**Background**

A tunnelling contractor takes rock cores at the tunnel face before each stage of driving. Crews now work from platforms under unsupported rock. The contractor needs a radio-controlled crawler drill rig that takes these cores while everybody stands back. Site fitters with welding sets and ordinary workshop tools will keep it running.

**Goals**

- Drill a level hole 6 m above the floor.
- From one set-up, cover a band of the face 3.5 m wide at 5.5 m height.
- Aim from 30° below level to 60° above it, and 30° to either side.
- Advance 3 m in one stroke.
- Push on the crown with 30 kN at full height, and pull a stuck string back with 70 kN.
- Turn casing with 10 kNm. Grip tubes from 88.9 to 300 mm across, and break their joints without hand tools.
- Travel at 1 km/h or more, and climb a 20 % ramp.

**Constraints**

- Drill string: HQ wireline rods, 88.9 mm across and 1.5 m long. Barrel and rod on the machine weigh up to 150 kg.
- Flushing water at 50 bar. The tunnel has a water main, but no electric supply for the machine.
- On-board electrics at 24 V, like the site's other machines.
- At most 2.6 m wide when travelling, and 20 t in working order.
- Wet, abrasive mud, falling stones and an uneven rock floor.
- Every motion must stop and hold when the radio stop is pressed. People must also be able to stop the machine from both of its sides and from beside the turning string.
- 20 machines a year. It is a middle-priced machine: cost matters, but less than uptime and repair on site.

The designer's answer:

**What a hole at 6 m does to a 17.5 t machine**

The crown's push decides the footing. To hold the mast steady, its foot must press on the face a little harder than the crown does, say 40 kN. At 6.6 m that is 264 kNm, tipping the rig backward. With 17.5 t (172 kN), the centre of mass must lie 264/172 = 1.5 m ahead of the rear supports. Sliding needs a friction of 40/172 = 0.23. So the rig stands on four jacks, 4.15 m apart lengthwise and 1.86 m across. Any two can carry the whole weight: each is rated at 150 kN, and 110 bore at 20 MPa gives 190.

Pulling back is easier, because the mast's foot passes the force into the face.

**Getting height without a long boom**

| Choice | Taken | Alternative | Why it loses |
|---|---|---|---|
| Height | 2.45 m boom, then a column that slides 400 mm | One boom, 3.98 m | Lowered level, it puts the mast's pivot 2.33 m ahead of the front jacks, against 1.44 m |
| Width | Column rolls ±40° on the boom head | Boom swing only | At 5.5 m it needs 44° of swing, and carries boom and head aside too |
| Feed | Roller chain | Rack and pinion | Metres of machined teeth lie in the cuttings; chain is stock |
| Power | Diesel and hydraulics | Battery | 8 h at an assumed 60 kW is 480 kWh, about 3 t, and the tunnel has no supply to charge it |

With the boom at 70° and the column upright, the drill axis is at 1180 + 2450 sin 70° + 2060 + 1080 = 6620 mm. Rolled 40°, the drill line moves 3185 sin 40° = 2.05 m to each side, and still lies at 5.9 m.

The mast tilts and slews on top of the column. Slewing aims the hole without moving the boom.

**Forces at each joint**

My weight estimates are 1.8 t for the boom head, 0.5 t for the column, 0.9 t for table and cradle, 2.1 t for the mast and 1.25 t for carriage, rotary head and string. Cylinders work at 28 MPa unless stated. The carriage is fully forward where that is worse.

| Axis | Needs | Has |
|---|---|---|
| Boom lift, level | 300 kNm | 2 × 344 kN × 0.61 m = 419 kNm |
| Head tilt, boom at 70° | 130 kNm | 572 kN × 0.41 m = 235 kNm |
| Roll at 40° | 77 kNm of weight, and 49 of a 40 kN push aimed 30° inward: 20 kN × 2.44 m | 203 kNm from both cylinders |
| Column slide | 47 kN of weight, and 44 of guide friction: 2 × 100 kNm / 0.68 m × 0.15 | 141 kN |
| Mast tilt, level | 97 kNm | 563 kN × 0.45 m = 253 kNm |
| Mast slew, rolled 40° | 63 kNm | 2 × 14 × 46/12 = 107 kNm |
| Boom swing | 40 kN aimed 30° inward, column rolled out 40°: 20 kN × 2.84 m + 34.6 kN × 2.05 m = 128 kNm | 2 × 14 × 64/12 = 149 kNm |
| Mast slide, 60° up | 83 kN, 14 of it friction | 141 kN at 18 MPa |
| Feed | 70 kN at the string, 19 of guide friction: 2 × 70 × 0.47 / 0.52 × 0.15, and 6 of weight in a hole 30° down | 9.5 kNm / 0.098 m = 97 kN, the gearbox's limit |
| Spindle | 10 kNm | 3 × 2 × 56/20 = 16.8 kNm before losses |
| Tracks, 20 % ramp | 51 kN with 10 % rolling drag | 2 × 14 / 0.27 = 103 kN |

The mast tilt cylinder's lever shrinks to 0.21 m at both ends, which leaves 115 kNm. There the weight's lever is shorter too: 52° down needs about 82 kNm.

The main pins are 90 mm. If both lift cylinders' 687 kN reached one pivot, the pin would see 687/(2 × 6362 mm²) = 54 MPa in shear and about 344 kN × 60 mm / 71 600 mm³ = 290 MPa in bending, and its two 80 mm bronze bushes 48 MPa.

**A mast that carries 4.1 m of feed**

Carriage, buffers and stroke need rails 4960 mm long. The chain's idler and the clamps ahead of them bring the mast to 6560 mm. Ahead of the cradle it bends with about 80 kNm. The 250 × 200 × 8 tube alone would see 80/0.452 = 177 MPa; upstands and rails are welded to it and share this.

The 2 inch chain has a catalogue strength of 250 kN, 2.6 times the rated feed of 95 kN; its fatigue life under repeated pulls is still to be worked out. That feed takes 9.3 kNm; at 28 MPa the motor gives 10.7 before losses. The slide cylinder has an 80 mm rod and is 3 m long when out. Taken as a plain rod it buckles at 463 kN, 3.3 times its push.

**Turning, gripping and breaking joints**

Three two-speed motors drive one 56-tooth wheel through 20-tooth pinions of module 6. At 2 kNm each tooth carries 33 kN over 100 mm of width, about 160 MPa at the root. The taper bearings sit in plates 120 mm apart.

Two pairs of opposed jaws close from 357 to 60 mm. The rear pair turns through 25° to break a joint. The head shifts 350 mm aside, so that rods can be handled ahead of it. A pawl locks the spindle.

**Power, hoses and stopping**

High gear at 150 rpm takes 3 × 0.315 × 150 × 2.8 = 397 l/min. Two 100 cm³ pumps at 2000 rpm give 400 l/min. At 22.5 MPa this is 149 kW. With pump losses it takes most of the 180 kW engine. Leakage takes some of the oil, and fan and water pump take more, so the spindle stays below 150 rpm.

Hoses climb the boom's back in a duct, go on inside the boom, hang in free bights past the head, pass through the slew ring and follow the carriage in an energy chain. Falling stones could burst bare hoses in the bights, so each loom wears an armoured sleeve there, which is not drawn. Two 12 V batteries give 24 V.

Two buttons, two rope switches and the radio stop open one safety relay. Valves then close; spring brakes hold the motor-driven swing, slew, feed, tracks and spindle, and load-holding valves the main cylinders. Orbital motors leak, so closed valves alone would let the spindle creep. The brakes on its three motors hold 3 × 1.6 × 56/20 = 13.4 kNm, against 13 rated. At 22.5 MPa the motors could wind the string up to 16.8, so low gear must be limited to under 18 MPa. The lock's spring would draw the pawl out as oil leaks away; a pilot-operated check valve keeps the oil in.

A trip rope leaves each end of both switches. The front ones reach the mast's foot, where a switch with one rope would leave out the last metre. At the back, the right one ends at the drive box, and the left one runs along the hose tray's outer side, because nobody could reach across the tray.

**How twenty a year are made**

At this volume castings would not repay their patterns. Most plate parts need only a cut outline and holes. Pin holes are bored in line after welding, because welding moves them.

| Pieces | Material | Process |
|---|---|---|
| Frames, boom, head, table, mast | S355 | Cut plate and sawn sections, welded |
| Doors, hood shoulders, hose tray and duct | DC01, 2 to 3 mm | Laser cut, folded |
| Pins | 42CrMo4 | Turned, induction hardened, ground |
| Bushes, guide liners | Phosphor bronze | Turned, milled |
| Gear wheel, pinions | 16MnCr5 | Hobbed, case hardened |
| Spindle, drive flange | 42CrMo4 | Turned; spindle seats ground |
| Track sprockets | 450 HB wear steel | Cut plate |

Engine, pumps, valves, cylinders, slewing rings, final drives, track chains and rollers are bought.

**Assembly and service**

The track frames slide onto the pivot shaft. Jacks and power pack follow, then the hood's doors and roof, turret, boom, head, column, table and cradle. The rotary head is built on the bench and goes onto the mast, which is then laid on its cradle. Each pivot pin is freed by the two bolts of its keeper plate. Bronze liners and jaws unscrew. The doors lift off.

**Check against the brief**

| Target | Verdict |
|---|---|
| Level hole at 6 m | Met: 6.6 m |
| 3.5 m band at 5.5 m | Met by geometry: 4.1 m at 5.9 m; stability to be tested |
| Aim | Met in the middle of the band: 52° down to 73° up with the column upright and raised; slew ±180°. From its ends at 5.5 m, 40 kN aimed 30° inward would tip the rig: 20 kN × 5.5 m = 110 kNm, against 160 − 66 of rolled weight = 94. Those holes are missed: the jacks must stand more than (110 + 66)/172 = 1.02 m from the middle, not 0.93, or the contractor must agree to a second set-up |
| 3 m advance | Met: the 3.6 m barrel holds 3 m of core. With one rod behind it the crown starts 0.8 m short of the face, which leaves 3.3 m of the 4.1 m stroke in rock. A 2.7 m barrel would hold less than 3 m of core, and leave 2.4 m in rock |
| 30 kN push at height | To be tested; centre of mass estimated 3 m ahead of the rear jacks |
| 70 kN pull | Not shown, to be tested: 95 kN rated at the chain, less 19 of guide friction and 6 of weight in a hole 30° down, leaves 70 at the string. A rating of 80 kN would leave only 58 there. The gearbox's 97 kN barely covers this, so the friction must be measured before it is ordered; above 0.16 a larger one is needed |
| 10 kNm; 88.9 to 300 mm | Grip met: 60 to 357 mm. Torque met at the spindle, 13 kNm rated. Missed for casing: the drive flange takes HQ rods only, and an adapter from the spindle's nose to the casing's thread is still to be designed |
| Breaking joints | To be tested |
| 1 km/h, 20 % ramp | Speed met: 1.6 km/h; ramp to be tested |
| HQ string, 150 kg | Weight met: 17.5 + 88 = 105.5 kg; the drive flange's parallel thread is to be tried on the rods |
| Water at 50 bar | Met at the pump, rated 50 bar. Not shown at the crown: 100 l/min runs at 9.4 m/s through the 15 mm bore, so the hose's loss must be worked out and its bore chosen to suit |
| 24 V | Met: two 12 V batteries in series |
| 2.6 m wide | Met: 2.32 m over the stop buttons |
| 20 t | 17.5 t estimated; to be weighed |
| Stops | Met but for the spindle: buttons on both sides, trip ropes along the string as far as the mast's foot, and radio stop; brakes or valves hold every motion, the spindle only up to 13.4 kNm, so its pressure limit must be added. To be tried: reaching the ropes at the clamps, under the jaw cylinders |
| Mud, stones, uneven floor | To be tested: tracks rock ±10° and jacks have 450 mm of stroke, and armoured sleeves cover the hoses that hang free past the head |
| Everybody stands back | Radio runs the first stroke. Open: with no rod loader, further rods and the core need hands at the mast, so the rig must first back out under supported rock, or get a loader |
| Repair on site | To be tried: S355 can be welded there, and pins, liners and jaws come off with ordinary tools |
| Cost | Not costed; suppliers' prices are needed first |

Weak spots still open:

- Full feed cannot be used as push. At a friction of 0.3 the rig slides at 52 kN. Pressure limits on feed and mast slide must keep their push below that; the slide's has to follow the mast's tilt. The valves for this, and the controller's outputs to set them, are still to be chosen.
- With the column upright, the lowest level hole is at 3.9 m. Lower ones lean the column forward and load the front jacks.
- Full reach at full swing would tip the rig sideways. So would 40 kN aimed 30° inward at 5.9 m with the column rolled out 40°: 20 kN × 5.9 m = 118 kNm, against 172 kN × 0.93 m − 77 kNm of rolled weight = 83 kNm. The controller has the angles of every link and must bar both: stop the boom short of the first, and lock feed and mast slide wherever 40 kN would tip the rig.
- At the clamps the trip ropes lie under the jaw cylinders, 0.34 m in from their ends. Whether a hand finds them there in time is to be tried; if not, they must be led round those ends.
- The rig must fold before it travels, and the controller must block the tracks until its angle and stroke sensors show that it has. Folded, I estimate the centre of mass 0.97 m behind the idlers and 2.51 m up, so it tips forward at 21°; the ramp is 11°.
- At 150 rpm the 96 mm crown cuts at 0.75 m/s. That suits crowns with set cutters, but is slow for impregnated diamond. The contractor must say whether the rock needs that; if so, the spindle needs a faster gear.
- There is no winch for the wireline inner tube; one is still to be designed. The shifted head's case ends 30 mm from the drill axis, so the tube must come out ahead of the head.
- Cut edges still need dressing by hand before painting.

The model below has no controller software, no valves for the push and spindle limits, and no casing adapter. Software and limits hold up its release; the adapter must be designed before the first delivery.

design.py (build123d, millimetres) builds the pieces and their assembly, and ends with product, the parts list, where each made piece names the folder of its shop programs. Its other words: bodies: what moves as one, the first standing still; joins: how the copies of a body hold; joints: a tree, each at 0 in the pose drawn; stops: copies that meet at the end of a range; loops: pins that close a linkage; couples: gears, screws, belts and cables; cables: drawn only; order: each copy with the way it comes from, and how far; show: about six seconds of the product at work; yearly: how many are made in a year; spec: the ratings, loads, sizes and flows of such a product; drives: what moves each axis; tools: tool points with their payload; tolerances: datums, sizes and fits that matter, by piece. Part 1 of 6:

FILE: design.py
"""Tunnel core sampling robot: a radio-controlled, diesel-hydraulic crawler drill rig."""

from collections import namedtuple
from math import acos, cos, degrees, hypot, pi, radians, sin, tan

from build123d import *


# ---- Fasteners, pins, guides ----
PITCH = {3: 0.5, 5: 0.8, 6: 1, 8: 1.25, 10: 1.5, 12: 1.75, 16: 2, 20: 2.5, 24: 3}
CLEAR = {3: 3.2, 5: 5.5, 6: 6.6, 8: 9, 10: 11, 12: 13.5, 16: 17.5, 20: 22}
HEX_HEAD = {8: (13, 5.3), 10: (16, 6.4), 12: (18, 7.5), 16: (24, 10), 20: (30, 12.5)}  # across flats, height
BUTTON_HEAD = {6: (10.5, 3.3, 4), 8: (14, 4.4, 5)}  # across, height, key
CAP_HEAD = {3: (5.5, 2.5), 5: (8.5, 4), 6: (10, 5), 8: (13, 6), 10: (16, 8), 12: (18, 10), 16: (24, 14), 20: (30, 17)}  # across, key
SINK_D, SINK_DEPTH = 33, 21  # counterbore of an M20 cap screw
PIN_PLAY, WELD_PLAY, PIN_END, PIN_SLOT = 0.2, 0.3, 20, 8
MAIN_PIN, TILT_PIN, RAM_PIN = 90, 70, 60
KEEPER_T, KEEPER_HOLES, KEEPER_OFFSET = 8, 64, 12
KEYWAY_R, KEYWAY_PLAY = 0.5, 0.1  # a hub's keyway is D10
LUG_T, LUG_GAP, LUG_H, LUG_R, LUG_BASE, LUG_TOE = 25, 72, 100, 70, 180, 410
TOE_H = 20  # the blunt end of a tapered plate, which the weld runs round
LUG_GRIP = LUG_GAP + 2 * LUG_T
BOSS_D, BOSS_L, BUSH_D, BUSH_L, BUSH_FLANGE = 160, 272, 105, 80, 5
EAR_X, EAR_T = 142, 30  # the forks of the three main pivots
MAIN_GRIP = 2 * (EAR_X + EAR_T)
RAIL_T, RAIL_GAP = 25, 30  # a rail, and the room between it and the plate that carries its guide blocks
BLOCK_L, BLOCK_H, BLOCK_JAW, BLOCK_BACK, LINER_T, LINER_WEB = 280, 85, 45, 62, 8, 12
BLOCK_HOLES = [(38, y) for y in (-100, 0, 100)]
LINER_SCREW_Y = 50

# ---- Main frame
FRAME_X, FRAME_T, FRAME_Z, FRAME_TOP = 555, 30, 317, 920
FLOOR_T, FLOOR_Y = 25, (600, 4100)
DECK_T, DECK_Z, DECK_Y = 40, 500, (2430, 3570)
BEAM_W, BEAM_H, BEAM_WALL, BEAM_L, BEAM_Z = 200, 250, 10, 2180, 420
BEAM_TOP, FORK_H = BEAM_Z + BEAM_H, 65
JACK_X, JACK_Y = 930, (250, 4400)
JACK_HOLES = [(x, y) for x in (-105, 105) for y in (-55, 55)]
JACK_HEAD, JACK_SEAT_T, JACK_TUBE, JACK_UP, JACK_DOWN = 104, 20, 130, 200, 250
JACK_Z = BEAM_Z - JACK_SEAT_T
PAD_D, PAD_H, PAD_SEAT = 280, 70, 55
WING_T, WING_Y = 12, (620, 3010)
SHELF_T, SHELF_TOP = 8, BEAM_TOP - 2 * BEAM_WALL
BRIDGE_T, BRIDGE_Y = 12, (1600, 2260)
BRIDGE_HOLES = [(x * (FRAME_X + FRAME_T / 2), y) for x in (-1, 1) for y in (1700, 2200)]

# ---- Undercarriage
TRACK_X, SHOE_W, TRACK_PITCH, TRACK_TEETH, TRACK_SPAN = 950, 300, 140, 12, 18
TRACK_R = TRACK_PITCH / 2 / sin(pi / TRACK_TEETH)
AXLE_Z, SPROCKET_Y, TREAD_R = 335, 1000, 230
IDLER_Y = SPROCKET_Y + TRACK_SPAN * TRACK_PITCH
PIVOT, PIVOT_D, PIVOT_HALF = (2260, 450), 160, 1076
PIVOT_BOSS_D, PIVOT_BUSH_D, TRACK_BOSS = 210, 180, (615, 1070)
TRACK_SIDE_X, TRACK_SIDE_T, TRACK_SIDE_Z = 90, 20, (270, 470)
TRACK_TOP_T, TRACK_TOP_L, TRACK_TOP_Y = 12, 760, (1750, 2770)
ROLLER_Y, ROLLER_Z = [1510 + 300 * k for k in range(6)], 170
ROLLER_HOLES = [(-72, -58), (72, 58)]
TOP_ROLLER_HOLES = [(0, -60), (0, 60)]
SPRING_SEAT_Y, SPRING_SEAT_L, TRACK_WEB_Y = 2790, 60, 1405
DRIVE_CIRCLE, SPROCKET_CIRCLE, DRIVE_BOLTS, SPROCKET_T = 276, 340, 8, 40
DRIVE_FACE, DRIVE_SEAT, DRIVE_PLATE_T, GUARD_END = 110, 220.5, 40, 320  # the face and the guard's end from the track's middle
DRIVE_BACK = DRIVE_FACE + DRIVE_PLATE_T
LEVER_X, LEVER_R, ROCK_BASE, ROCK = 690, 330, 610, 10
CAP_CIRCLE, TRACK_NIPPLE = 100, 175

# ---- Hood ----
HALF_WIDTH, HOOD_L, WALL, SKIN = 1125, 1566, 6, 2
SKIRT_Z, SILL_Z, LINTEL_Z, EAVES_Z, ROOF_Z = 410, 672, 1298, 1330, 1450
DOOR_GAP, DOOR_LIP, MESH_SLOT = 3, 20, 10
DOOR_H = LINTEL_Z - SILL_Z - 2 * DOOR_GAP
LEFT_DOOR, POST, RIGHT_DOOR, REAR_PANEL = (-1059, -32), (-29, 31), (34, 786), (789, 1101)
WINDOWS = [  # in the left door: height above its lower edge, and distance from its hinged edge
    [(295, 76, 15), (541, 76, 15), (541, 486, 15), (295, 486, 15)],
    [(295, 594, 15), (541, 594, 15), (541, 640, 15), (428, 702, 15), (295, 702, 15)],
    [(76, 76, 15), (184, 76, 15), (184, 702, 15), (76, 702, 15)]]
HINGE_Z, SIDE_HINGE_Z, HINGE_D, HINGE_L = (812, 1160), (593, 1163), 20, 144
HINGE_OUT, POST_DEPTH = HINGE_D / 2 + 1, 30
LATCH_Z, LATCH_IN, LATCH_HOLES = 858, 90, [(0, -42), (0, 42)]
LATCH_AXIS, LATCH_DEPTH, LATCH_SQUARE, TONGUE_T = 20, POST_DEPTH + 0.5, 8, 4
SIDE_DOOR_Y, SIDE_DOOR_Z = (73, 557), (473, 1287)
LOUVRE_Y, LOUVRE_Z = (640, 1420), (905, 1318)
LOUVRE_HOLES = [(y, z) for y in (LOUVRE_Y[0] + 15, LOUVRE_Y[1] - 15) for z in (LOUVRE_Z[0] + 40, LOUVRE_Z[1] - 40)]
STOP_BUTTON = (1490, 1180)
SHOULDER_Y = (60, 1558)
SHOULDER = [(222, 0), (280, 0), (462, ROOF_Z - EAVES_Z - SKIN), (1085, ROOF_Z - EAVES_Z - SKIN), (1085, 0), (1121, 0)]
SHOULDER_HOLES = [(246, 90), (246, 1500), (1105, 90), (1105, 800), (1105, 1500)]
CHANNEL_HOLES = [(x, y) for x in (-190, 190) for y in (90, 1500)]
FILLER, BREATHER = (680, 1340), (815, 760)
HOSE_PORT_D, HOSE_PORTS = 140, [(-510, 1165), (-300, 1020), (300, 1020)]  # in the front wall

# ---- Power pack and electrics
CRANK = (1400, 700)  # the pump face of the engine
MOUNT_H, ENGINE_FEET = 100, [(x, y) for x in (-310, 310) for y in (-740, -100)]
PUMP_HOLES = [(-90.5, 0), (90.5, 0)]  # SAE C two-bolt flange with a 127 pilot
COOLER_X, COOLER_Y, COOLER_HOLES = -685, 85, [(-300, 0), (0, 0), (300, 0)]
BATTERY_X, BATTERY_H, STRAP_X = (270, 620), 220, (65, 825)
VALVE_X, VALVE_Y, VALVE_HOLES = (-370, 0, 370), 1905, [(0, -280), (0, 280)]
Tank = namedtuple("Tank", "x y width length height ports")
OIL_TANK = Tank(-835, 1615, 500, 1095, 524, {730: ("Return filter", 132), 890: ("Suction union", 104)})
FUEL_TANK = Tank(825, 680, 440, 715, 480, {520: ("Fuel union", 20), 600: ("Fuel union", 20)})
WATER_PUMP, WATER_PUMP_HOLES = (860, 2050), [(x, y) for x in (-130, 130) for y in (-220, 220)]
TANK_T, TANK_BASE_T, TANK_TAB, TANK_PORT_Z = 4, 6, 42, 90
CABINET, CABINET_SIZE, CABINET_HOLES = (-890, 1030), (220, 660, 390), [(0, -355), (0, 355)]
LID_HOLES, LID_GAP = [(y, z) for y in (-315, 315) for z in (60, 330)], 2
CABLE_ENTRY, ENTRY_HOLES = ((150, 90), (270, 90), 70), [(162 + 24 * (k % 5), 78 + 24 * (k // 5)) for k in range(10)] + [(282, 90)]
ENTRY_CABLES = (12, 8, 6, 6, 10, 10, 10, 8, 6, 10, 8)  # supply, fan, two stop buttons, three valve banks, engine, inclinometer, mast, boom
CONTROLLER, RECEIVER, RELAY, BOARD = (-170, 270), (-190, 95), (20, 95), (170, 270)  # on the cabinet's back wall
BOARD_SIZE, BOARD_T, STANDOFF = (160, 100), 1.6, 10
BOARD_HOLES = [(x, y) for x in (-74, 0, 74) for y in (-44, 44)]
BOARD_PLUG_X, BOARD_PLUG_Y, BOARD_FUSE_Y = (-58, -18, 18, 58), -27, 10  # supply, fan, valves, logic
BOARD_PLUG_PEGS = [(BOARD_PLUG_X[2] + x, BOARD_PLUG_Y - 3.175) for x in (-6.17, 6.17)]  # of the valves' socket, Mega-Fit 76829
DEVICE_HOLES = {"controller": 220, "receiver": 160, "relay": 110, "inclinometer": 70, "isolator": 100, "fuse": 110, "selector": 200, "rope switch": 130}
ISOLATOR, FUSE, SELECTOR = (250, 85), (450, 85), (6380, -150)
FRAME_LEVEL, BOOM_LEVEL, HOLDER_LEVEL, MAST_LEVEL = (0, 3750), (0, 2050), (235, -300), (640, -170)
ROPE_SWITCH, ROPE_X, ROPE_EYE, ROPE_EYE_Y = (5560, -42), 228, 50, (6545, 1700, -40)  # an eye's reach; two eyes stand at the mast's foot, one on each side, and two on the hose tray

# ---- Turret
SWING_Y, RING_H, RING_STEP, TURRET_D, TURRET_T = 3000, 90, 10, 1000, 40
TURRET_Z = DECK_Z + RING_H + TURRET_T
SLEW_MODULE, SLEW_PINION, SWING_TEETH, SLEW_TEETH = 12, 12, 64, 46
SWING_INNER, SWING_RACE, SWING_OUTER, SWING_D, SWING_BOLTS = 848, 896, 944, 990, 24
SWING_MOTOR_R, SWING_MOTOR_ANGLE = SLEW_MODULE * (SWING_TEETH - SLEW_PINION) / 2, -20
SWING, TURRET_WEB_Y, TURRET_FOOT = 38, (-345, -200), 400
GEAR_MOTOR_HOLES, GEAR_MOTOR_SPIGOT = [(x, y) for x in (-35, 35) for y in (-125, 125)], 165
BOOM_FOOT, LIFT_X, LIFT_FOOT = (-250, 1180), 255, (200, TURRET_Z + LUG_H)

# ---- Boom ----
LIFT, BOOM_L, BOOM_X, BOOM_T, BOOM_DEPTH, WEB_T = 53, 2450, 115, 20, 300, 12
LIFT_RANGE, WEB_Y, DIAPHRAGM_Y = (0, 70), (200, 2250), (240, 1480, 2220)
DIAPHRAGM_T, DIAPHRAGM_SLOT = 25, ((0, -10), (0, 10), 150)
LIFT_EYE, TILT_FOOT = (1360, 40), (400, 310)
WING_PLATE_Z, WING_PLATE_T = LIFT_EYE[1] + LUG_BASE / 2, 20
COUPLING, COUPLING_HOLES = (545, 1165), [(-168, 0), (168, 0)]
COUPLING_PORTS = [(54 * (i - 2.5), 48 * (j - 1)) for i in range(6) for j in range(3)]
RIDGE_Z, DUCT_Z, DUCT_Y, DUCT_W, STAY_Y = 400, 545, (-160, 790), 196, (40, 380)
HOSE, FEED_HOSE, MAIN_HOSE = 20, 28, 38
HOSE_LOOP = (200, 300, 234, 250)  # middle and height on the boom, width, reach

# ---- Boom head and roll joint ----
HEAD_PITCH, HEAD_PLATE_Y, HEAD_PLATE_T, HEAD_TOP, ROLL_Z = 18, 140, 80, 712, -45
HEAD_FACE, HEAD_RANGE, ROLL = HEAD_PLATE_Y + HEAD_PLATE_T, (-35, 55), 40
TILT_EYE, TILT_LUG_X, TILT_LUG_TOE = (-200, 745), 46, 80
LONG_GRIP, TILT_GRIP = 2 * (BOOM_X + BOOM_T), 2 * (TILT_LUG_X + EAR_T)
ROLL_RING_H, ROLL_INNER, ROLL_RACE, ROLL_OUTER, ROLL_D, ROLL_BOLTS = 114, 434, 500, 566, 620, 16
ROLL_PLATE_Y, ROLL_PLATE_T, ROLL_PLATE_R = HEAD_FACE + ROLL_RING_H, 50, 487
TRUNNION, ROLL_EYE, ROLL_RAM_Y = (474, 622), (444, -63), ROLL_PLATE_Y - LUG_GAP / 2
TRUNNION_GAP, TRUNNION_BAR_T, STUB_D, STUB_FLANGE, STUB_HOLES = 156, 40, 115, 8, [(-44, 0), (44, 0)]
YOKE_POSTS = [(420 * cos(radians(a)), 420 * sin(radians(a))) for a in (-38, -90, -142)]
HOLDER_Y, HOLDER_T, HOLDER_X, HOLDER_Z = 434, 30, 325, (-800, 890)
HOLDER_FACE = HOLDER_Y + HOLDER_T
HOLDER_SPACERS = [(-250, ROLL_Z - 300), (250, ROLL_Z - 300), (0, HOLDER_Z[0])]  # the third backs the column cylinder's shelf
COLUMN_BLOCK_Z, SHELF_Z, HOLDER_BEAM = (60, 740), -670, 160
VALVE_BLOCK_Z, VALVE_BLOCK_HOLES = 455, [(0, -75), (0, 75)]

# ---- Column and slew table ----
COLUMN_W, COLUMN_WALL, COLUMN_Z, COLUMN_RAIL_X, COLUMN_TRAVEL = 220, 16, (-480, 1430), 180, 400
COLUMN_Y = HOLDER_FACE + 10 + COLUMN_W / 2
COLUMN_EYE_Z, TABLE_PIVOT, MAST_TILT_FOOT_Z = 1490, (640, 1660), 110
MAST_PITCH, MAST_RANGE, MAST_TILT_EYE = -23, (-11, 114), (440, -94)
TABLE_D, TABLE_Z, TABLE_T, RIM_H = 900, 160, 40, 55
TABLE_TOP = TABLE_Z + TABLE_T
SLEW_BORE, SLEW_INNER, SLEW_RACE, SLEW_OUTER, SLEW_BOLTS = 290, 345, 410, 472, 16
SLEW_MOTOR_R, SLEW_MOTOR_ANGLE = SLEW_MODULE * (SLEW_TEETH + SLEW_PINION) / 2, 21
SLEW_SENSOR, SLEW_SENSOR_HOLES = (415, -70), [(0, -18), (0, 18)]
CRADLE_T, CRADLE_X, CRADLE_Y, CRADLE_BLOCK_Y = 35, 310, (-300, 910), (-140, 760)
CRADLE_TOP = TABLE_TOP + RING_H + CRADLE_T

# ---- Mast
MAST_W, MAST_H, BOX_H, RAIL_X, RAIL_W = 250, 300, 200, 200, 120
MAST_BACK, MAST_Z, MAST_TRAVEL, FEED = 1080, CRADLE_TOP + RAIL_GAP + RAIL_T + MAST_H, 1350, 4100
DRIVE_BOX_L, DRIVE_BOX_X, DRIVE_BOX_Z, BOX_END, MAST_L = 740, 225, (-330, -35), 5720, 6560
BOX_START, NOSE_H, NOSE_WEB_T = DRIVE_BOX_L + 20, 385, 25
CROSS_TUBES = [(80, -280), (260, -285)]
LOWER_RAIL_Y = (790, 3340)
CHAIN_PITCH, CHAIN_TEETH, CHAIN_SPAN, CHAIN_ROLLER, CHAIN_H = 50.8, 12, 108, 29.2, 42  # roller chain 32B-1
CHAIN_R = CHAIN_PITCH / 2 / sin(pi / CHAIN_TEETH)
FEED_AXIS, FEED_CIRCLE, FEED_BOLTS, FEED_BORE = (400, -165), 224, 12, 200
FEED_SPLINE, MOTOR_SPLINE = (10, 72, 82, 12), (8, 52, 58, 10)  # ISO 14: splines, bore, outside, width
FEED_IDLER_Y = FEED_AXIS[0] + CHAIN_SPAN * CHAIN_PITCH
TENSION_X, TENSION_BACK, IDLER_AXLE_D = 170, 110, 80
BUFFER_L, BUFFER_X, BUFFER_Z, PACKER_X = 30, 120, 62, 110
BUFFER_W, BUFFER_H, BUFFER_BASE, BUFFER_HOLES = 220, 44, 5, [(-60, 0), (60, 0)]
RAIL_HOLES = (-40, 0, 40)  # in the ends of the upper rails
CARRIAGE_L, CARRIAGE_X, CARRIAGE_T = 800, 280, 30
CARRIAGE_Z = RAIL_T + RAIL_GAP
CARRIAGE_TOP, GRIP_Y = CARRIAGE_Z + CARRIAGE_T, 710
GRIP_SCREWS, GRIP_DOWEL = [(0, GRIP_Y + y) for y in (-80, 0, 80)], (0, GRIP_Y + 40)  # of the feed chain's anchor
RAIL_L = 2 * BUFFER_L + CARRIAGE_L + FEED
CARRIAGE_BLOCK_Y = (BUFFER_L + BLOCK_L / 2, BUFFER_L + CARRIAGE_L - BLOCK_L / 2)
TRAY_X, TRAY_W, TRAY_Y, TRAY_Z, TRAY_ARM_Y = -615, 496, (-50, 1710), -35, (235, 1240)
LINK_L, LINK_W, LINK_H, LOWER_LINKS, LOOP_JOINTS, UPPER_LINKS = 110, 470, 80, 19, 8, 5
LINK_Z, LINK_PIN, POST_Y = TRAY_Z + 63, 30, 50
LINK_PLAY = 1.5  # on each side of a link's floor, where it lies between the next link's cheeks
LINK_TOP = LINK_Z + LINK_L / tan(pi / 2 / LOOP_JOINTS)
LINK_START = POST_Y + (LOWER_LINKS - UPPER_LINKS) * LINK_L
ANCHOR_HOLES = [(x, -LINK_L / 2) for x in (-110, 110)]

# ---- Rotary head
DRILL_Z, SHIFT, SHIFT_Z, SHIFT_FACE = 400, 350, 320, 365
HEAD_BASE_Y, HEAD_BASE_X, HEAD_BASE_Z = (160, 510), 330, CARRIAGE_TOP + RAIL_GAP
GEARBOX_Y, CASE_T, CASE_GAP = 210, 50, 120
CASE_L = 2 * CASE_T + CASE_GAP
CASE_LOW = HEAD_BASE_Z + RAIL_T - DRILL_Z
CASE = [(200, CASE_LOW), (320, -110), (320, 120), (120, 320), (-120, 320), (-320, 120), (-320, -110), (-200, CASE_LOW)]
LID_SCREWS = [(0, -244), (185, -242), (303, -103), (303, 108), (209, 209), (108, 303), (-108, 303), (-209, 209), (-303, 108), (-303, -103), (-185, -242)]
LID_DOWELS, DOWEL_D, DOWEL_TIGHT = [(-238, -170), (238, -170)], 16, 0.025  # H7/p6; two pieces that share several dowels are screwed together and reamed as one
HEAD_MODULE, WHEEL_TEETH, PINION_TEETH, BACKLASH = 6, 56, 20, 0.4
PINION_R = HEAD_MODULE * (WHEEL_TEETH + PINION_TEETH) / 2
PINIONS = [(PINION_R, 0), (0, PINION_R), (-PINION_R, 0)]
WHEEL_W, PINION_W, PINION_SEAT, WHEEL_BORE, JOURNAL, SPINDLE_BORE = 100, 100, 65, 160, 150, 100
BEARING_D, BEARING_W, COVER_D, COVER_T, COVER_RIM, COVER_CIRCLE, SEAL_D, SEAL_W = 225, 48, 272, 24, 13, 248, 180, 15
SHIM_T, DRAIN, BACK_HOLES = 1, (90, -208), [LID_SCREWS[k] for k in (1, 4, 7, 10)]
SPINDLE_TAIL, SPINDLE_NOSE, FLATS, FLATS_END = -90, 260, 126, -30
NOSE_CIRCLE, TAIL_FLANGE_T = 125, 14
NOSE_DOWELS, NOSE_SCREWS, TAIL_SCREWS = [[(NOSE_CIRCLE / 2 * cos(radians(a)), NOSE_CIRCLE / 2 * sin(radians(a))) for a in angles] for angles in (
    range(0, 360, 90), [a for a in range(0, 360, 30) if a % 90], (60, 90, 120, 240, 270, 300))]
O_RING, GROOVE_D, GROOVE_Z = (92, 4), 93.6, (5.6, 11)  # on both spigots in the spindle's bore; a fifth of squeeze
WHEEL_HOLES = [(x, y) for x in (-85, 85) for y in (-85, 85)]
WHEEL_KEY, MOTOR_STUB, MOTOR_SPIGOT = (40, 22, 90), 50, 145
MOTOR_HOLES = [(x, y) for x in (-70, 70) for y in (-70, 70)]
DRIVE_FLANGE_L, ROD_D, ROD_THREAD, ROD_PITCH, ROD_L, BARREL_L = 330, 88.9, 80, 6, 1500, 3600  # wireline size HQ
LOCK_PLATE_Z, LOCK_PLATE_T, LOCK_SEAT_Z, LOCK_TOP, LOCK_X, LOCK_TRAVEL = 145, 30, 605, 750, 185, 120
LOCK_WHEEL_D, NOTCHES, NOTCH_W, NOTCH_DEPTH = 280, 6, 50, 20
LOCK_WHEEL_HOLES = [(x, y) for x in (-55, 55) for y in (-100, 100)]
PAWL_W, PAWL_NECK, PAWL_T, PAWL_Z, STRIP_Z = 190, 100, 45, (242, 570), 310
PAWL_ROOM = PAWL_T + 2.5  # for plate as rolled, EN 10029, and its paint
STRIP_HOLES = [(125, 350 + 97 * k) for k in range(4)]
LOCK_HOLES = [(x, y) for x in (-38, 38) for y in (-88, 88)]
SHIFT_BOX, SHIFT_BOX_X, SHIFT_HOLES = 260, 150, [(x, y) for x in (-85, 85) for y in (-85, 85)]
SWIVEL_Z, SWIVEL_HOLES, STAY_HOLES = -SHIFT_BOX, [(0, -38), (0, 38)], [(200, -130), (200, -20)]

# ---- Clamps
BREAKER_Y, CLAMP_Y, CLAMP_X, CLAMP_H, CLAMP_GAP, CLAMP_BORE = 6080, 6400, 300, 211, 122, 376
CLAMP_CHEEK_T, CLAMP_END_T, CLAMP_BAR_T, CLAMP_BASE_T, CLAMP_BASE_Y = 20, 40, 30, 30, 5930
JAW_T, JAW_W, JAW_H, JAW_TRAVEL = 90, 120, 360, 155
JAW_STEPS = [(120, 4), (90, 8), (60, 12), (30, 16)]
JAW_RAM_HOLES = [(x, y) for x in (-38, 38) for y in (-82, 82)]
BREAKER_RING, SADDLE_T, SADDLE_X = 426, 30, (-200, 0, 200)
SADDLE_Y = CLAMP_GAP / 2 + CLAMP_CHEEK_T + 1
BREAKER_EYE, BREAKER_FOOT_Z, BREAK = (400, -185), -280, 25

# ---- Cylinders: bore, rod, tube, length of the barrel, closed length, stroke, pin, widths of the two eyes, the rod's thread ----
NECK, GLAND, PISTON, END_THREAD, END_REACH, END_WALL = 95, 40, 45, 42, 44, 14
Ram = namedtuple("Ram", "bore rod tube length closed stroke pin foot eye thread", defaults=[END_THREAD])
LIFT_RAM = Ram(125, 70, 140, 925, 1025, 725, RAM_PIN, 70, 70)
TILT_RAM = Ram(180, 80, 210, 1290, 1630, 1060, TILT_PIN, 228, 90, 56)
ROLL_RAM = Ram(125, 60, 145, 895, 430, 600, RAM_PIN, 152, 70)
COLUMN_RAM = Ram(80, 56, 100, 1800, COLUMN_EYE_Z - SHELF_Z - LUG_H, COLUMN_TRAVEL, RAM_PIN, 70, 180)
MAST_TILT_RAM = Ram(160, 70, 184, 1050, 1145, 820, RAM_PIN, 70, 70)
SLIDE_RAM = Ram(100, 80, 120, 1560, 1650, MAST_TRAVEL, RAM_PIN, 70, 70)
SHORT_RAM = Ram(100, 56, 120, 420, 510, 210, RAM_PIN, 70, 70)
ROCK_RAM = Ram(140, 63, 160, 420, 510, 210, RAM_PIN, 70, 70)
# Flanged cylinders: bore, rod, tube, length behind the flange's face, reach of the rod's shoulder, stroke
Pusher = namedtuple("Pusher", "bore rod tube length reach stroke")
JAW_RAM = Pusher(110, 56, 130, 265, CLAMP_END_T + 1, JAW_TRAVEL)
SHIFT_RAM = Pusher(63, 40, 150, 480, SHIFT_FACE + 190, SHIFT)
LOCK_RAM = Pusher(63, 40, 118, 750, LOCK_SEAT_Z + 25 - PAWL_Z[1], LOCK_TRAVEL)

# ---- The links' own frames: x across, y forward along the link, z up from it ----
WORLD = Location()
TURRET = Pos(0, SWING_Y, 0)
BOOM = TURRET * Pos(0, *BOOM_FOOT) * Rot(LIFT, 0, 0)
HEAD = BOOM * Pos(0, BOOM_L, 0) * Rot(HEAD_PITCH - LIFT, 0, 0)
TABLE = HEAD * Pos(0, *TABLE_PIVOT) * Rot(MAST_PITCH - HEAD_PITCH, 0, 0)
MAST = TABLE * Pos(0, -MAST_BACK, MAST_Z)
RIGHT, LEFT, FRONT, BACK, UP, DOWN = (1, 0, 0), (-1, 0, 0), (0, 1, 0), (0, -1, 0), (0, 0, 1), (0, 0, -1)
SIDES = (-1, 1)
FLIP = Rot(180, 0, 0)
CUT = Mode.SUBTRACT


# ---- Sketches and features that many pieces use ----
def contour(*discs):
    """The face whose edge runs anticlockwise round discs (x, y, r); without r a corner, with r < 0 a hollow."""
    discs = [(Vector(d[0], d[1]), d[2] if len(d) > 2 else 0) for d in discs]
    ahead, spans, edges = discs[1:] + discs[:1], [], []
    for (a, ra), (b, rb) in zip(discs, ahead):
        out = (b - a).normalized().rotate(Axis.Z, -degrees(acos((ra - rb) / (b - a).length)))
        spans.append((a + out * ra, b + out * rb))
    for (start, end), (after, _), (_, r) in zip(spans, spans[1:] + spans[:1], ahead):
        edges.append(Edge.make_line(start, end))
        if r:
            edges.append(Edge.make_tangent_arc(end, end - start, after))
    return Face(Wire(edges))


def oblong(x0, y0, x1, y1, r=0):
    return contour((x0 + r, y0 + r, r), (x1 - r, y0 + r, r), (x1 - r, y1 - r, r), (x0 + r, y1 - r, r))


def slot(a, b, width):
    return contour((*a, width / 2), (*b, width / 2))


def disc(d, at=(0, 0)):
    return Face(Wire.make_circle(d / 2, Plane((*at, 0))))


def both_sides(*discs):
    """The right half of an outline, from the bottom up, and its mirror image."""
    return [*discs, *[(-d[0], *d[1:]) for d in discs[::-1] if d[0]]]


def folded(points, t, r):
    """The section of sheet whose underside runs through points, bent with the inside radius r."""
    p = [Vector(*q) for q in points]
    ways = [(b - a).normalized() for a, b in zip(p, p[1:])]
    ups = [Vector(-w.Y, w.X) for w in ways]
    under, over = [], []
    for corner, w0, w1, up in zip(p[1:], ways, ways[1:], ups):
        rises = w0.cross(w1).Z > 0
        radius = r + t if rises else -r
        centre = corner - w0 * abs(radius) * tan(radians(w0.get_angle(w1)) / 2) + up * radius
        under.append((centre.X, centre.Y, radius))
        over.append((centre.X, centre.Y, t - radius))
    ends = [(q.X, q.Y) for q in (p[0], p[-1], p[-1] + ups[-1] * t, p[0] + ups[0] * t)]
    return contour(ends[0], *under, ends[1], ends[2], *over[::-1], ends[3])


def gear(module, teeth, thin=BACKLASH / 2, tip=1, root=1.25, fillet=0):
    """Involute teeth of 20 degrees, the first on +x; `fillet` is the width of the hobbed root's curve."""
    r, base = module * teeth / 2, module * teeth / 2 * cos(radians(20))
    top, low = r + module * tip, r - module * root
    roll = lambda q: tan(acos(min(base / q, 1))) - acos(min(base / q, 1))
    half = lambda q: (module * pi / 2 - thin) / 2 / r + roll(r) - roll(q)
    polar = lambda q, a: Vector(q * cos(a), q * sin(a))
    start = max(base, low + 0.65 * module * bool(fillet))
    radii = [start + (top - start) * (k / 5) ** 1.5 for k in range(6)]
    edges = []
    for a in [2 * pi * k / teeth for k in range(teeth)]:
        for s in SIDES:
            edges.append(Edge.make_spline([polar(q, a + s * half(q)) for q in radii]))
            if fillet:
                curve = [(start - (start - low) * sin(pi * k / 8), fillet * (1 - cos(pi * k / 8))) for k in range(5)]
                edges.append(Edge.make_spline([polar(q, a + s * (half(q) + wider / low)) for q, wider in curve]))
            elif low < base:
                edges.append(Edge.make_line(polar(low, a + s * half(base)), polar(base, a + s * half(base))))
        edges.append(Edge.make_three_point_arc(polar(top, a - half(top)), polar(top, a), polar(top, a + half(top))))
        foot = half(low) + fillet / low
        edges.append(Edge.make_three_point_arc(polar(low, a + foot), polar(low, a + pi / teeth), polar(low, a + 2 * pi / teeth - foot)))
    return Face(Wire(edges))


def sprocket(teeth, r, seat, tip, tip_r):
    """Seats for the rollers on the radius r, the first on +x, and round tips between them."""
    return contour(*[(*at, size) for k in range(teeth) for at, size in (
        (spoke(r, 360 * k / teeth), -seat), (spoke(tip - tip_r, 360 * (k + 0.5) / teeth), tip_r))])


def spoke(r, angle):
    return r * cos(radians(angle)), r * sin(radians(angle))


def circle_of(count, d, start=0):
    return [spoke(d / 2, start + 360 * k / count) for k in range(count)]


def mirrored(points):
    return [(s * x, y) for s in SIDES for x, y in points]


def moved(points, place):
    return [tuple((place * Pos(*p)).position)[:2] for p in points]


def keeper_holes(at, pin, turn=0):
    return moved([(s * KEEPER_HOLES / 2, -pin / 2 - KEEPER_OFFSET) for s in SIDES], Pos(*at) * Rot(0, 0, turn))


def joints_of_loop(r, teeth, span, pitch):
    """The pins of a closed chain round two like wheels, anticlockwise from under the first."""
    half = [(k * pitch, -r) for k in range(span)] + moved([spoke(r, 360 * k / teeth - 90) for k in range(teeth // 2)], Pos(span * pitch, 0))
    return half + [(span * pitch - x, -y) for x, y in half]


def pad(faces, t, z=0, mode=Mode.ADD, on=Plane.XY):
    """Extrudes a sketch, or several, from z to z + t above a plane."""
    faces = faces if isinstance(faces, list) else [faces]
    extrude([on.offset(z).location * f for f in faces], t, dir=on.z_dir, mode=mode)


def cut(faces, t, z=0, on=Plane.XY):
    pad(faces, t, z, CUT, on)


def turn(*profile, mode=Mode.ADD):
    """Revolves a profile of (r, z) about z."""
    revolve(Plane.XZ.location * contour(*profile), Axis.Z, mode=mode)


def block(x0, x1, y0, y1, z0, z1, r=0, mode=Mode.ADD):
    pad(oblong(x0, y0, x1, y1, r), z1 - z0, z0, mode)


def drum(d, z0, z1, at=(0, 0), on=Plane.XY, mode=Mode.ADD):
    pad(disc(d, at), z1 - z0, z0, mode, on)


def holes(points, d, depth=None, on=Plane.XY):
    with Locations(*[on.location * Pos(*p) for p in points]):
        Hole(d / 2, depth)


def tapped(points, d, depth, on):
    """Blind threads in the face `on`, each with its pilot hole and the drill's point."""
    core, end = (d - PITCH[d]) / 2, depth + 3 * PITCH[d]
    section = Plane.XZ.location * contour((0, 0), (0, -end - 0.6 * core), (core, -end), (core, -depth), (d / 2, -depth), (d / 2, 0))
    add([on.location * Pos(*p) * Solid.revolve(section, 360, Axis.Z) for p in points], mode=CUT)


def face_at(origin, normal, x_dir=None):
    return Plane(origin, x_dir or (FRONT if normal[0] else RIGHT), normal)


def box_section(w, h, wall, length):
    """Hollow section along z, cold formed."""
    with BuildPart() as tube:
        with BuildSketch():
            RectangleRounded(w, h, 2 * wall)
            RectangleRounded(w - 2 * wall, h - 2 * wall, wall, mode=CUT)
        extrude(amount=length)
    return tube.part


def round_tube(d, wall, length):
    with BuildPart() as tube:
        with BuildSketch():
            Circle(d / 2)
            Circle(d / 2 - wall, mode=CUT)
        extrude(amount=length)
    return tube.part


def flat_bar(w, h, length):
    with BuildPart() as bar:
        with BuildSketch():
            Rectangle(w, h)
        extrude(amount=length)
    return bar.part


def plate(outline, t):
    with BuildPart() as flat:
        pad(outline, t)
    return flat.part


def sleeve_profile(d, bore, length, edge=1):
    r, b = d / 2, bore / 2
    return [(b + edge, 0), (r - edge, 0), (r, edge), (r, length - edge), (r - edge, length), (b + edge, length), (b, length - edge), (b, edge)]


def bush_profile(bore, d, flange, length):
    """The flange's back lies on z = 0; the seat is 0.09 tight, and the bore keeps 0.1 over its nominal size when pressed in."""
    r, b = d / 2 + 0.045, bore / 2 + 0.1
    return [(b + 1, -length), (r - 1, -length), (r, 2 - length), (r, 0), (flange / 2, 0), (flange / 2, BUSH_FLANGE), (b + 1, BUSH_FLANGE), (b, BUSH_FLANGE - 1), (b, 1 - length)]


def turned(profile):
    with BuildPart() as piece:
        turn(*profile)
    return piece.part


# ---- Standard parts ----
def make_bolt(d, length):
    flats, height = HEX_HEAD[d]
    with BuildPart() as bolt:
        with BuildSketch():
            RegularPolygon(flats / 2, 6, major_radius=False)
        extrude(amount=height)
        drum(d, -length, 0)
    return bolt.part


def make_cap_screw(d, length):
    head, key = CAP_HEAD[d]
    with BuildPart() as screw:
        drum(head, 0, d)
        drum(d, -length, 0)
        with BuildSketch(Plane.XY.offset(d)):
            RegularPolygon(key / 2, 6, major_radius=False)
        extrude(amount=-0.55 * d, mode=CUT)
    return screw.part


def make_button_screw(d, length):
    head, height, key = BUTTON_HEAD[d]
    with BuildPart() as screw:
        turn((0, -length), (d / 2, -length), (d / 2, 0), (head / 2, 0), (head / 2, 0.2 * height), (0.4 * head, 0.7 * height), (0.6 * key, height), (0, height))
        with BuildSketch(Plane.XY.offset(height)):
            RegularPolygon(key / 2, 6, major_radius=False)
        extrude(amount=-0.6 * height, mode=CUT)
    return screw.part


def make_set_screw(d, length):
    with BuildPart() as screw:
        turn((0, -length), (d / 2 - 0.6, -length), (d / 2, 0.6 - length), (d / 2, 0), (0, 0))
        with BuildSketch():
            RegularPolygon(d / 4, 6, major_radius=False)
        extrude(amount=-d / 2, mode=CUT)
    return screw.part


def make_thin_nut(d):
    with BuildPart() as nut:
        with BuildSketch():
            RegularPolygon(HEX_HEAD[d][0] / 2, 6, major_radius=False)
            Circle(d / 2, mode=CUT)
        extrude(amount=d / 2)
    return nut.part


def make_o_ring(bore, cord):
    with BuildPart() as ring:
        Torus((bore + cord) / 2, cord / 2)
    return ring.part


def make_dowel(d, length):
    return turned([(0, 0), (d / 2 - 0.6, 0), (d / 2, 2), (d / 2, length - 2), (d / 2 - 0.6, length), (0, length)])


def make_key(width, height, length):
    with BuildPart() as key:
        pad(slot((0, (width - length) / 2), (0, (length - width) / 2), width), height)
        chamfer(key.edges().group_by(Axis.Z)[-1], 0.6)
    return key.part


def keyway(x0, x1, width):
    """Through a hub, along x."""
    return oblong(x0, -(width + KEYWAY_PLAY) / 2, x1, (width + KEYWAY_PLAY) / 2, KEYWAY_R)


def splines(count, bore, outside, width, hub=False):
    """Straight-sided splines, as bars across the axis; a hub's slots have a key's play."""
    bar = keyway(-outside / 2 - 0.3, outside / 2 + 0.3, width) if hub else (oblong(-outside, -width / 2, outside, width / 2) & disc(outside)).face()
    return [Rot(0, 0, 360 * k / count) * bar for k in range(count // 2)]


def make_grease_nipple():
    with BuildPart() as nipple:
        turn((0, -6), (5, -6), (5, 0), (2.4, 0), (2.4, 7), (3.25, 8.5), (2.2, 10.5), (0, 10.5))
        with BuildSketch():
            RegularPolygon(5.5, 6, major_radius=False)
        extrude(amount=4)
    return nipple.part


def make_flat_nipple():
    with BuildPart() as nipple:
        turn((0, -8), (8, -8), (8, 0), (5, 0), (5, 9), (8, 9), (8, 11), (0, 12))
        with BuildSketch():
            RegularPolygon(9.5, 6, major_radius=False)
        extrude(amount=5)
    return nipple.part


# ---- Pivots: pins, keepers, lugs, bosses and bushes ----
def pin_profile(d, grip):
    r = (d - PIN_PLAY) / 2
    return [(0, -grip), (r - 2, -grip), (r, 4 - grip), (r, PIN_END - 2), (r - 2, PIN_END), (0, PIN_END)]


def make_pin(d, grip):
    """z = 0 is the outer face of the lug that carries the keeper."""
    with BuildPart() as pin:
        turn(*pin_profile(d, grip))
        cut(oblong(-d, -0.25, PIN_SLOT - d / 2, KEEPER_T + 0.25, KEYWAY_R), 2 * d, -d, on=Plane.YZ)
    return pin.part


def make_keeper():
    with BuildPart() as keeper:
        pad(oblong(-50, -16, 50, KEEPER_OFFSET + PIN_SLOT - 0.4, 4), KEEPER_T)
        holes([(s * KEEPER_HOLES / 2, 0) for s in SIDES], CLEAR[12])
    return keeper.part


def pin_seat(at, pin, turned_by=0):
    holes([at], pin)
    holes(keeper_holes(at, pin, turned_by), 12)


def make_lug():
    with BuildPart() as lug:
        pad(contour((-LUG_BASE / 2, -LUG_H), (LUG_BASE / 2, -LUG_H), (0, 0, LUG_R)), LUG_T)
        pin_seat((0, 0), RAM_PIN)
    return lug.part


def make_long_lug():
    """Its toe spreads a cylinder's push along the wall of a tube"""
    with BuildPart() as lug:
        pad(contour((-LUG_BASE / 2, -LUG_H), (LUG_TOE, -LUG_H), (LUG_TOE, TOE_H - LUG_H), (0, 0, LUG_R)), LUG_T)
        pin_seat((0, 0), RAM_PIN)
    return lug.part


def make_brace():
    """Backs a bracket that carries a cylinder's lugs."""
    return plate(contour((0, 0), (185, 0), (185, 20), (0, 215)), 20)


PIVOT_BOSS = sleeve_profile(BOSS_D, BUSH_D, BOSS_L)
PIVOT_BUSH = bush_profile(MAIN_PIN, BUSH_D, 140, BUSH_L)


def make_pivot_boss():
    with BuildPart() as boss:
        turn(*PIVOT_BOSS)
        holes([(0, BOSS_L / 2, -BOSS_D / 2)], 10, BOSS_D / 2 - 40, on=Plane.YZ)  # grease, into the room between the bushes
    return boss.part


def make_pivot_bush():
    return turned(PIVOT_BUSH)


# ---- Guides: the rail's edge lies on x = 0, the carrying plate on z = 0 ----
def make_guide_block():
    with BuildPart() as guide:
        block(-BLOCK_JAW, BLOCK_BACK, -BLOCK_L / 2, BLOCK_L / 2, 0, BLOCK_H)
        block(-BLOCK_JAW, LINER_WEB, -BLOCK_L, BLOCK_L, RAIL_GAP - LINER_T, RAIL_GAP + RAIL_T + LINER_T, mode=CUT)
        with Locations(*[(*p, BLOCK_H) for p in BLOCK_HOLES]):
            CounterBoreHole(CLEAR[20] / 2, SINK_D / 2, SINK_DEPTH)
        holes([(LINER_SCREW_Y, BLOCK_H / 2)], CLEAR[8], on=Plane.YZ)
    return guide.part


def make_guide_liner():
    with BuildPart() as liner:
        block(-BLOCK_JAW, LINER_WEB, -BLOCK_L / 2, BLOCK_L / 2, RAIL_GAP - LINER_T + 0.1, RAIL_GAP + RAIL_T + LINER_T - 0.1)
        block(-BLOCK_JAW, 0.5, -BLOCK_L, BLOCK_L, RAIL_GAP - 0.25, RAIL_GAP + RAIL_T + 0.25, mode=CUT)
        holes([(LINER_SCREW_Y, BLOCK_H / 2)], 8, on=Plane.YZ)
    return liner.part


def guide_holes(edge, middles):
    return [(s * (edge + x), middle + y) for s in SIDES for middle in middles for x, y in BLOCK_HOLES]


# ---- Bought cylinders: the rod points along z, the pins lie along x, the ports face +y ----
def eye(pin, width, neck, thread=END_THREAD):
    """An eye on the origin, with its neck along z."""
    half = thread / 2 + END_WALL
    drum(2 * RAM_PIN, -width / 2, width / 2, on=Plane.YZ)
    block(-half, half, -half - 5, half + 5, min(0, neck), max(0, neck))
    holes([(0, 0)], pin + 0.1, on=Plane.YZ)


def chamber(ram, mouth, way=1):
    """The oil space and the rod's way out through the gland, whose outer face is at z = mouth."""
    ends = sorted((mouth - way * GLAND, mouth - way * (GLAND + ram.stroke + PISTON)))
    drum(ram.bore, *ends, mode=CUT)
    drum(ram.rod + 0.2, mouth - GLAND - 1, mouth + GLAND + 1, mode=CUT)


def make_barrel(ram, valve=(90, 45, 130), valve_z=130):
    """Welded barrel with a screwed gland, a steel oil line and a counterbalance valve."""
    r = ram.tube / 2
    with BuildPart() as barrel:
        turn((0, NECK), (r - 8, NECK), (r, NECK + 8), (r, ram.length - 62), (r - 3, ram.length - 60), (r, ram.length - 58),
             (r, ram.length - 5), (r - 5, ram.length), (0, ram.length))
        eye(ram.pin, ram.foot, NECK)
        block(-valve[0] / 2, valve[0] / 2, r - 20, r + valve[1], valve_z, valve_z + valve[2], 5)
        block(-18, 18, r - 10, r + 28, ram.length - 110, ram.length - 74, 4)
        drum(16, valve_z + valve[2] - 1, ram.length - 109, (0, r + 14))
        chamber(ram, ram.length)
    return barrel.part


def make_rod(ram, inside=None):
    """Chromed rod with its piston; the origin is the pin of the end that is screwed on."""
    tail = -(inside or ram.closed - ram.length) - GLAND - ram.stroke - PISTON
    with BuildPart() as rod:
        drum(ram.rod, tail, -END_REACH - ram.thread)
        drum(ram.bore - 0.2, tail, tail + PISTON)
        drum(ram.thread, -END_REACH - ram.thread, -END_REACH)
    return rod.part


def make_rod_end(pin, ram):
    neck = -END_REACH - ram.thread
    with BuildPart() as end:
        eye(pin, ram.eye, neck, ram.thread)
        holes([(0, 0, neck)], ram.thread, ram.thread + 4)
    return end.part


def make_roll_barrel():
    """The origin is the trunnion axis, in the gland block."""
    r, half = ROLL_RAM.tube / 2, ROLL_RAM.foot / 2
    with BuildPart() as barrel:
        turn((0, -ROLL_RAM.length), (r - 6, -ROLL_RAM.length), (r, 6 - ROLL_RAM.length), (r, 0), (0, 0))
        block(-half, half, -85, 85, -90, 70, 12)
        block(-35, 35, r - 15, r + 6, -VALVE_BLOCK_Z - 100, -VALVE_BLOCK_Z + 100)
        chamber(ROLL_RAM, -40)
        drum(ROLL_RAM.rod + 0.2, -41, 71, mode=CUT)
        holes([(0, 0, s * half) for s in SIDES], RAM_PIN + 0.1, 38, on=Plane.YZ)
        holes([(x, y - VALVE_BLOCK_Z, -r - 6) for x, y in VALVE_BLOCK_HOLES], 8, 13, on=Plane.XZ)
    return barrel.part


def make_load_valve():
    with BuildPart() as valve:
        block(-35, 35, -100, 100, 0, 20, 6)
        block(-35, 35, -58, 58, 20, 40, 6)
        holes(VALVE_BLOCK_HOLES, CLEAR[8])
    return valve.part


def make_pusher_rod(ram):
    """Rod with an M24 end; the origin is the face of the cylinder's flange."""
    tail = -GLAND - ram.stroke - PISTON
    with BuildPart() as rod:
        drum(ram.rod, tail, ram.reach)
        drum(ram.bore - 0.2, tail, tail + PISTON)
        drum(24, ram.reach, ram.reach + 32)
    return rod.part


def make_jaw_barrel():
    with BuildPart() as barrel:
        drum(JAW_RAM.tube, -JAW_RAM.length, 0)
        chamfer(barrel.edges().sort_by(Axis.Z)[0], 6)
        block(-66, 66, -102, 102, -25, 0, 12)
        block(-20, 20, 55, 82, -JAW_RAM.length + 15, -JAW_RAM.length + 55, 4)
        chamber(JAW_RAM, 0)
        holes(JAW_RAM_HOLES, CLEAR[16], 26)
    return barrel.part


def make_shift_barrel():
    """In a guard sleeve, with its valve block and hose elbows on the closed end."""
    r, end = SHIFT_RAM.tube / 2, -SHIFT_RAM.length
    with BuildPart() as barrel:
        turn((0, end - 160), (48, end - 160), (48, end), (r, end), (r, -395), (r + 11, -392), (r + 11, -348), (r, -345),
             (r, -95), (100, -45), (100, 0), (0, 0))
        block(-108, 108, -108, 108, -22, 0, 20)
        block(-55, 55, -60, 130, end - 150, end - 25, 8)
        block(-25, 25, 130, 185, end - 125, end - 65, 6)
        drum(100, end - 210, end - 150, (0, 65))
        drum(44, 50, 150, (0, end - 135), on=Plane.XZ)
        block(-30, 30, -175, -125, end - 170, end - 95, 8)
        chamber(SHIFT_RAM, 0)
        holes(SHIFT_HOLES, CLEAR[16], 23)
    return barrel.part


def make_lock_barrel():
    """Its long end holds a spring that draws the pawl out when oil opens the check valve in its collar."""
    r, end = LOCK_RAM.tube / 2, -LOCK_RAM.length
    with BuildPart() as barrel:
        turn((0, end), (r - 12, end), (r - 8, end + 6), (r - 8, end + 70), (r + 3, end + 78), (r + 3, end + 230), (r, end + 236),
             (r, -345), (r + 14, -335), (r + 14, -120), (r, -110), (r, 0), (0, 0))
        block(-r - 1, r + 1, -105, 105, -25, 0, 10)
        chamber(LOCK_RAM, 0)
        holes(LOCK_HOLES, CLEAR[12], 26)
        holes([(0, -215, -r - 14)], 21, 14, on=Plane.XZ)  # oil port, G 1/2
    return barrel.part


JACK_OUTLINE = oblong(-140, -100, 140, 100, 25)


def make_jack_seat():
    with BuildPart() as seat:
        pad(JACK_OUTLINE, JACK_SEAT_T)
        holes([(0, 0)], JACK_TUBE + 2)
        holes(JACK_HOLES, 16)
    return seat.part


def make_jack_barrel():
    """z = 0 is the top of its mounting head, which holds the lock valve."""
    with BuildPart() as barrel:
        drum(JACK_TUBE, 0, 500)
        pad(JACK_OUTLINE, JACK_HEAD, -JACK_HEAD)
        block(-25, 25, -25, 25, 500, 530, 5)
        drum(110, -JACK_HEAD + 2 * GLAND, -JACK_HEAD + 2 * GLAND + JACK_UP + JACK_DOWN + PISTON, mode=CUT)
        drum(90.2, -JACK_HEAD, 0, mode=CUT)
        holes(JACK_HOLES, CLEAR[16])
    return barrel.part


def make_jack_rod():
    """z = 0 is the ground."""
    piston = JACK_Z - JACK_HEAD + 2 * GLAND + JACK_DOWN
    with BuildPart() as rod:
        turn((0, PAD_SEAT), (44.9, PAD_SEAT), (44.9, PAD_H + 5), (45, PAD_H + 6), (45, piston), (54.9, piston), (54.9, piston + PISTON), (0, piston + PISTON))
        holes([(0, 0, PAD_SEAT)], 20, 36)
    return rod.part


JACK_PAD = [(17, 0), (PAD_D / 2 - 2, 0), (PAD_D / 2, 2), (PAD_D / 2, 22), (120, 48), (62, PAD_H), (46, PAD_H), (45, PAD_H - 1), (45, PAD_SEAT),
            (11, PAD_SEAT), (11, 25), (17, 25)]


def make_jack_pad():
    return turned(JACK_PAD)

# ---- Main frame. Side plates are drawn in (y, z), cross plates in (x, z), decks in (x, y) ----
def make_frame_side():
    """Its nose is a fork round the front jack beam."""
    rear, front, tip = JACK_Y[0] + BEAM_W / 2, JACK_Y[1] - BEAM_W / 2, JACK_Y[1] + BEAM_W / 2 - 2 * BEAM_WALL
    fork = [(tip, BEAM_Z - TOE_H), (tip, BEAM_Z), (front, BEAM_Z), (front, BEAM_TOP), (tip, BEAM_TOP), (tip, BEAM_TOP + TOE_H), (front, BEAM_TOP + FORK_H), (FLOOR_Y[1], BEAM_TOP)]
    with BuildPart() as side:
        pad(contour((rear, BEAM_Z + 20), (FLOOR_Y[0] - 20, FRAME_Z - 10), (FLOOR_Y[1] + 20, FRAME_Z - 10), *fork,
                    (3400, 700), (3020, FRAME_TOP), (WING_Y[0] - 20, FRAME_TOP), (rear, BEAM_TOP - 20)), FRAME_T)
        cut([slot((y, 700), (y + 250, 700), 200) for y in (850, 1600)], FRAME_T)  # hose and service openings
        holes([PIVOT], PIVOT_BOSS_D + WELD_PLAY)
        tapped([(y, -FRAME_T / 2) for x, y in BRIDGE_HOLES if x > 0], 12, 20, face_at((0, FRAME_TOP, 0), FRONT))
    return side.part


def make_frame_floor():
    with BuildPart() as floor:
        pad(oblong(-FRAME_X, FLOOR_Y[0], FRAME_X, FLOOR_Y[1]), FLOOR_T)
        cut([slot((0, 880), (0, 1080), 300), slot((0, 1750), (0, 2000), 420), disc(600, (0, SWING_Y))], FLOOR_T)
        holes([(x, CRANK[0] + y) for x, y in ENGINE_FEET], 16)
        holes([(FRAME_LEVEL[0] + s * DEVICE_HOLES["inclinometer"] / 2, FRAME_LEVEL[1]) for s in SIDES], 6)
    return floor.part


def make_swing_deck():
    with BuildPart() as deck:
        pad(oblong(-FRAME_X, DECK_Y[0] - SWING_Y, FRAME_X, DECK_Y[1] - SWING_Y), DECK_T)
        holes([(0, 0)], 600)
        holes(circle_of(SWING_BOLTS, SWING_INNER), 20)
    return deck.part


def make_deck_web():
    with BuildPart() as web:
        pad(oblong(-FRAME_X, FRAME_Z + FLOOR_T, FRAME_X, DECK_Z - DECK_T), 20)
        holes([(s * 300, 400) for s in SIDES], 70)
    return web.part


def make_jack_beam():
    with BuildPart() as beam:
        add(box_section(BEAM_W, BEAM_H, BEAM_WALL, BEAM_L))
        jacks = [BEAM_L / 2 + s * JACK_X for s in SIDES]
        holes([(0, z) for z in jacks], JACK_TUBE + 2, on=Plane.XZ)
        holes([(0, BEAM_L / 2 + x, -BEAM_H / 2) for x in STRAP_X], 8, 2 * BEAM_WALL, on=Plane.XZ)
    return beam.part


FRAME_BOSS = sleeve_profile(PIVOT_BOSS_D, PIVOT_D + 0.3, 90)
TRACK_BOSS_TUBE = sleeve_profile(PIVOT_BOSS_D, PIVOT_BUSH_D, TRACK_BOSS[1] - TRACK_BOSS[0])
TRACK_BUSH = bush_profile(PIVOT_D, PIVOT_BUSH_D, PIVOT_BOSS_D - 5, 100)


def make_frame_boss():
    return turned(FRAME_BOSS)


def make_rock_bracket():
    z = PIVOT[1] + LEVER_R
    return plate(contour((0, z - 250), (185, z - 105), (185, FRAME_TOP - WING_T), (0, FRAME_TOP - WING_T)), 25)


def tank_holes(tank):
    return [(s * (tank.width / 2 - 40), y) for s in SIDES for y in (-TANK_TAB + 16, tank.length + TANK_TAB - 16)]


def make_wing(hand):
    """The deck over a track: the left one carries the oil tank and the cabinet, the right one the fuel tank and the water pump."""
    tank = OIL_TANK if hand < 0 else FUEL_TANK
    edges = sorted((hand * (FRAME_X + FRAME_T), hand * (HALF_WIDTH - WALL)))
    with BuildPart() as wing:
        pad(oblong(edges[0], WING_Y[0], edges[1], WING_Y[1]), WING_T)
        holes(moved(tank_holes(tank), Pos(tank.x, tank.y)), 12)
        if hand < 0:
            holes(moved(CABINET_HOLES, Pos(*CABINET)), 12)
        else:
            holes(moved(WATER_PUMP_HOLES, Pos(*WATER_PUMP)), 12)
        holes([(hand * 660, 1490)], 80)  # hoses to the track
    return wing.part


def make_mud_guard():
    return plate(oblong(0, SKIRT_Z + 10, HALF_WIDTH - WALL - FRAME_X - FRAME_T, FRAME_TOP), WALL)


def make_rear_shelf():
    with BuildPart() as shelf:
        pad(oblong(-BEAM_L / 2, WALL, BEAM_L / 2, JACK_Y[0] - BEAM_W / 2), SHELF_T)
        holes(moved(COOLER_HOLES, Pos(COOLER_X, COOLER_Y)), CLEAR[12])
        holes(device_holes("isolator", ISOLATOR) + device_holes("fuse", FUSE), 6)
    return shelf.part
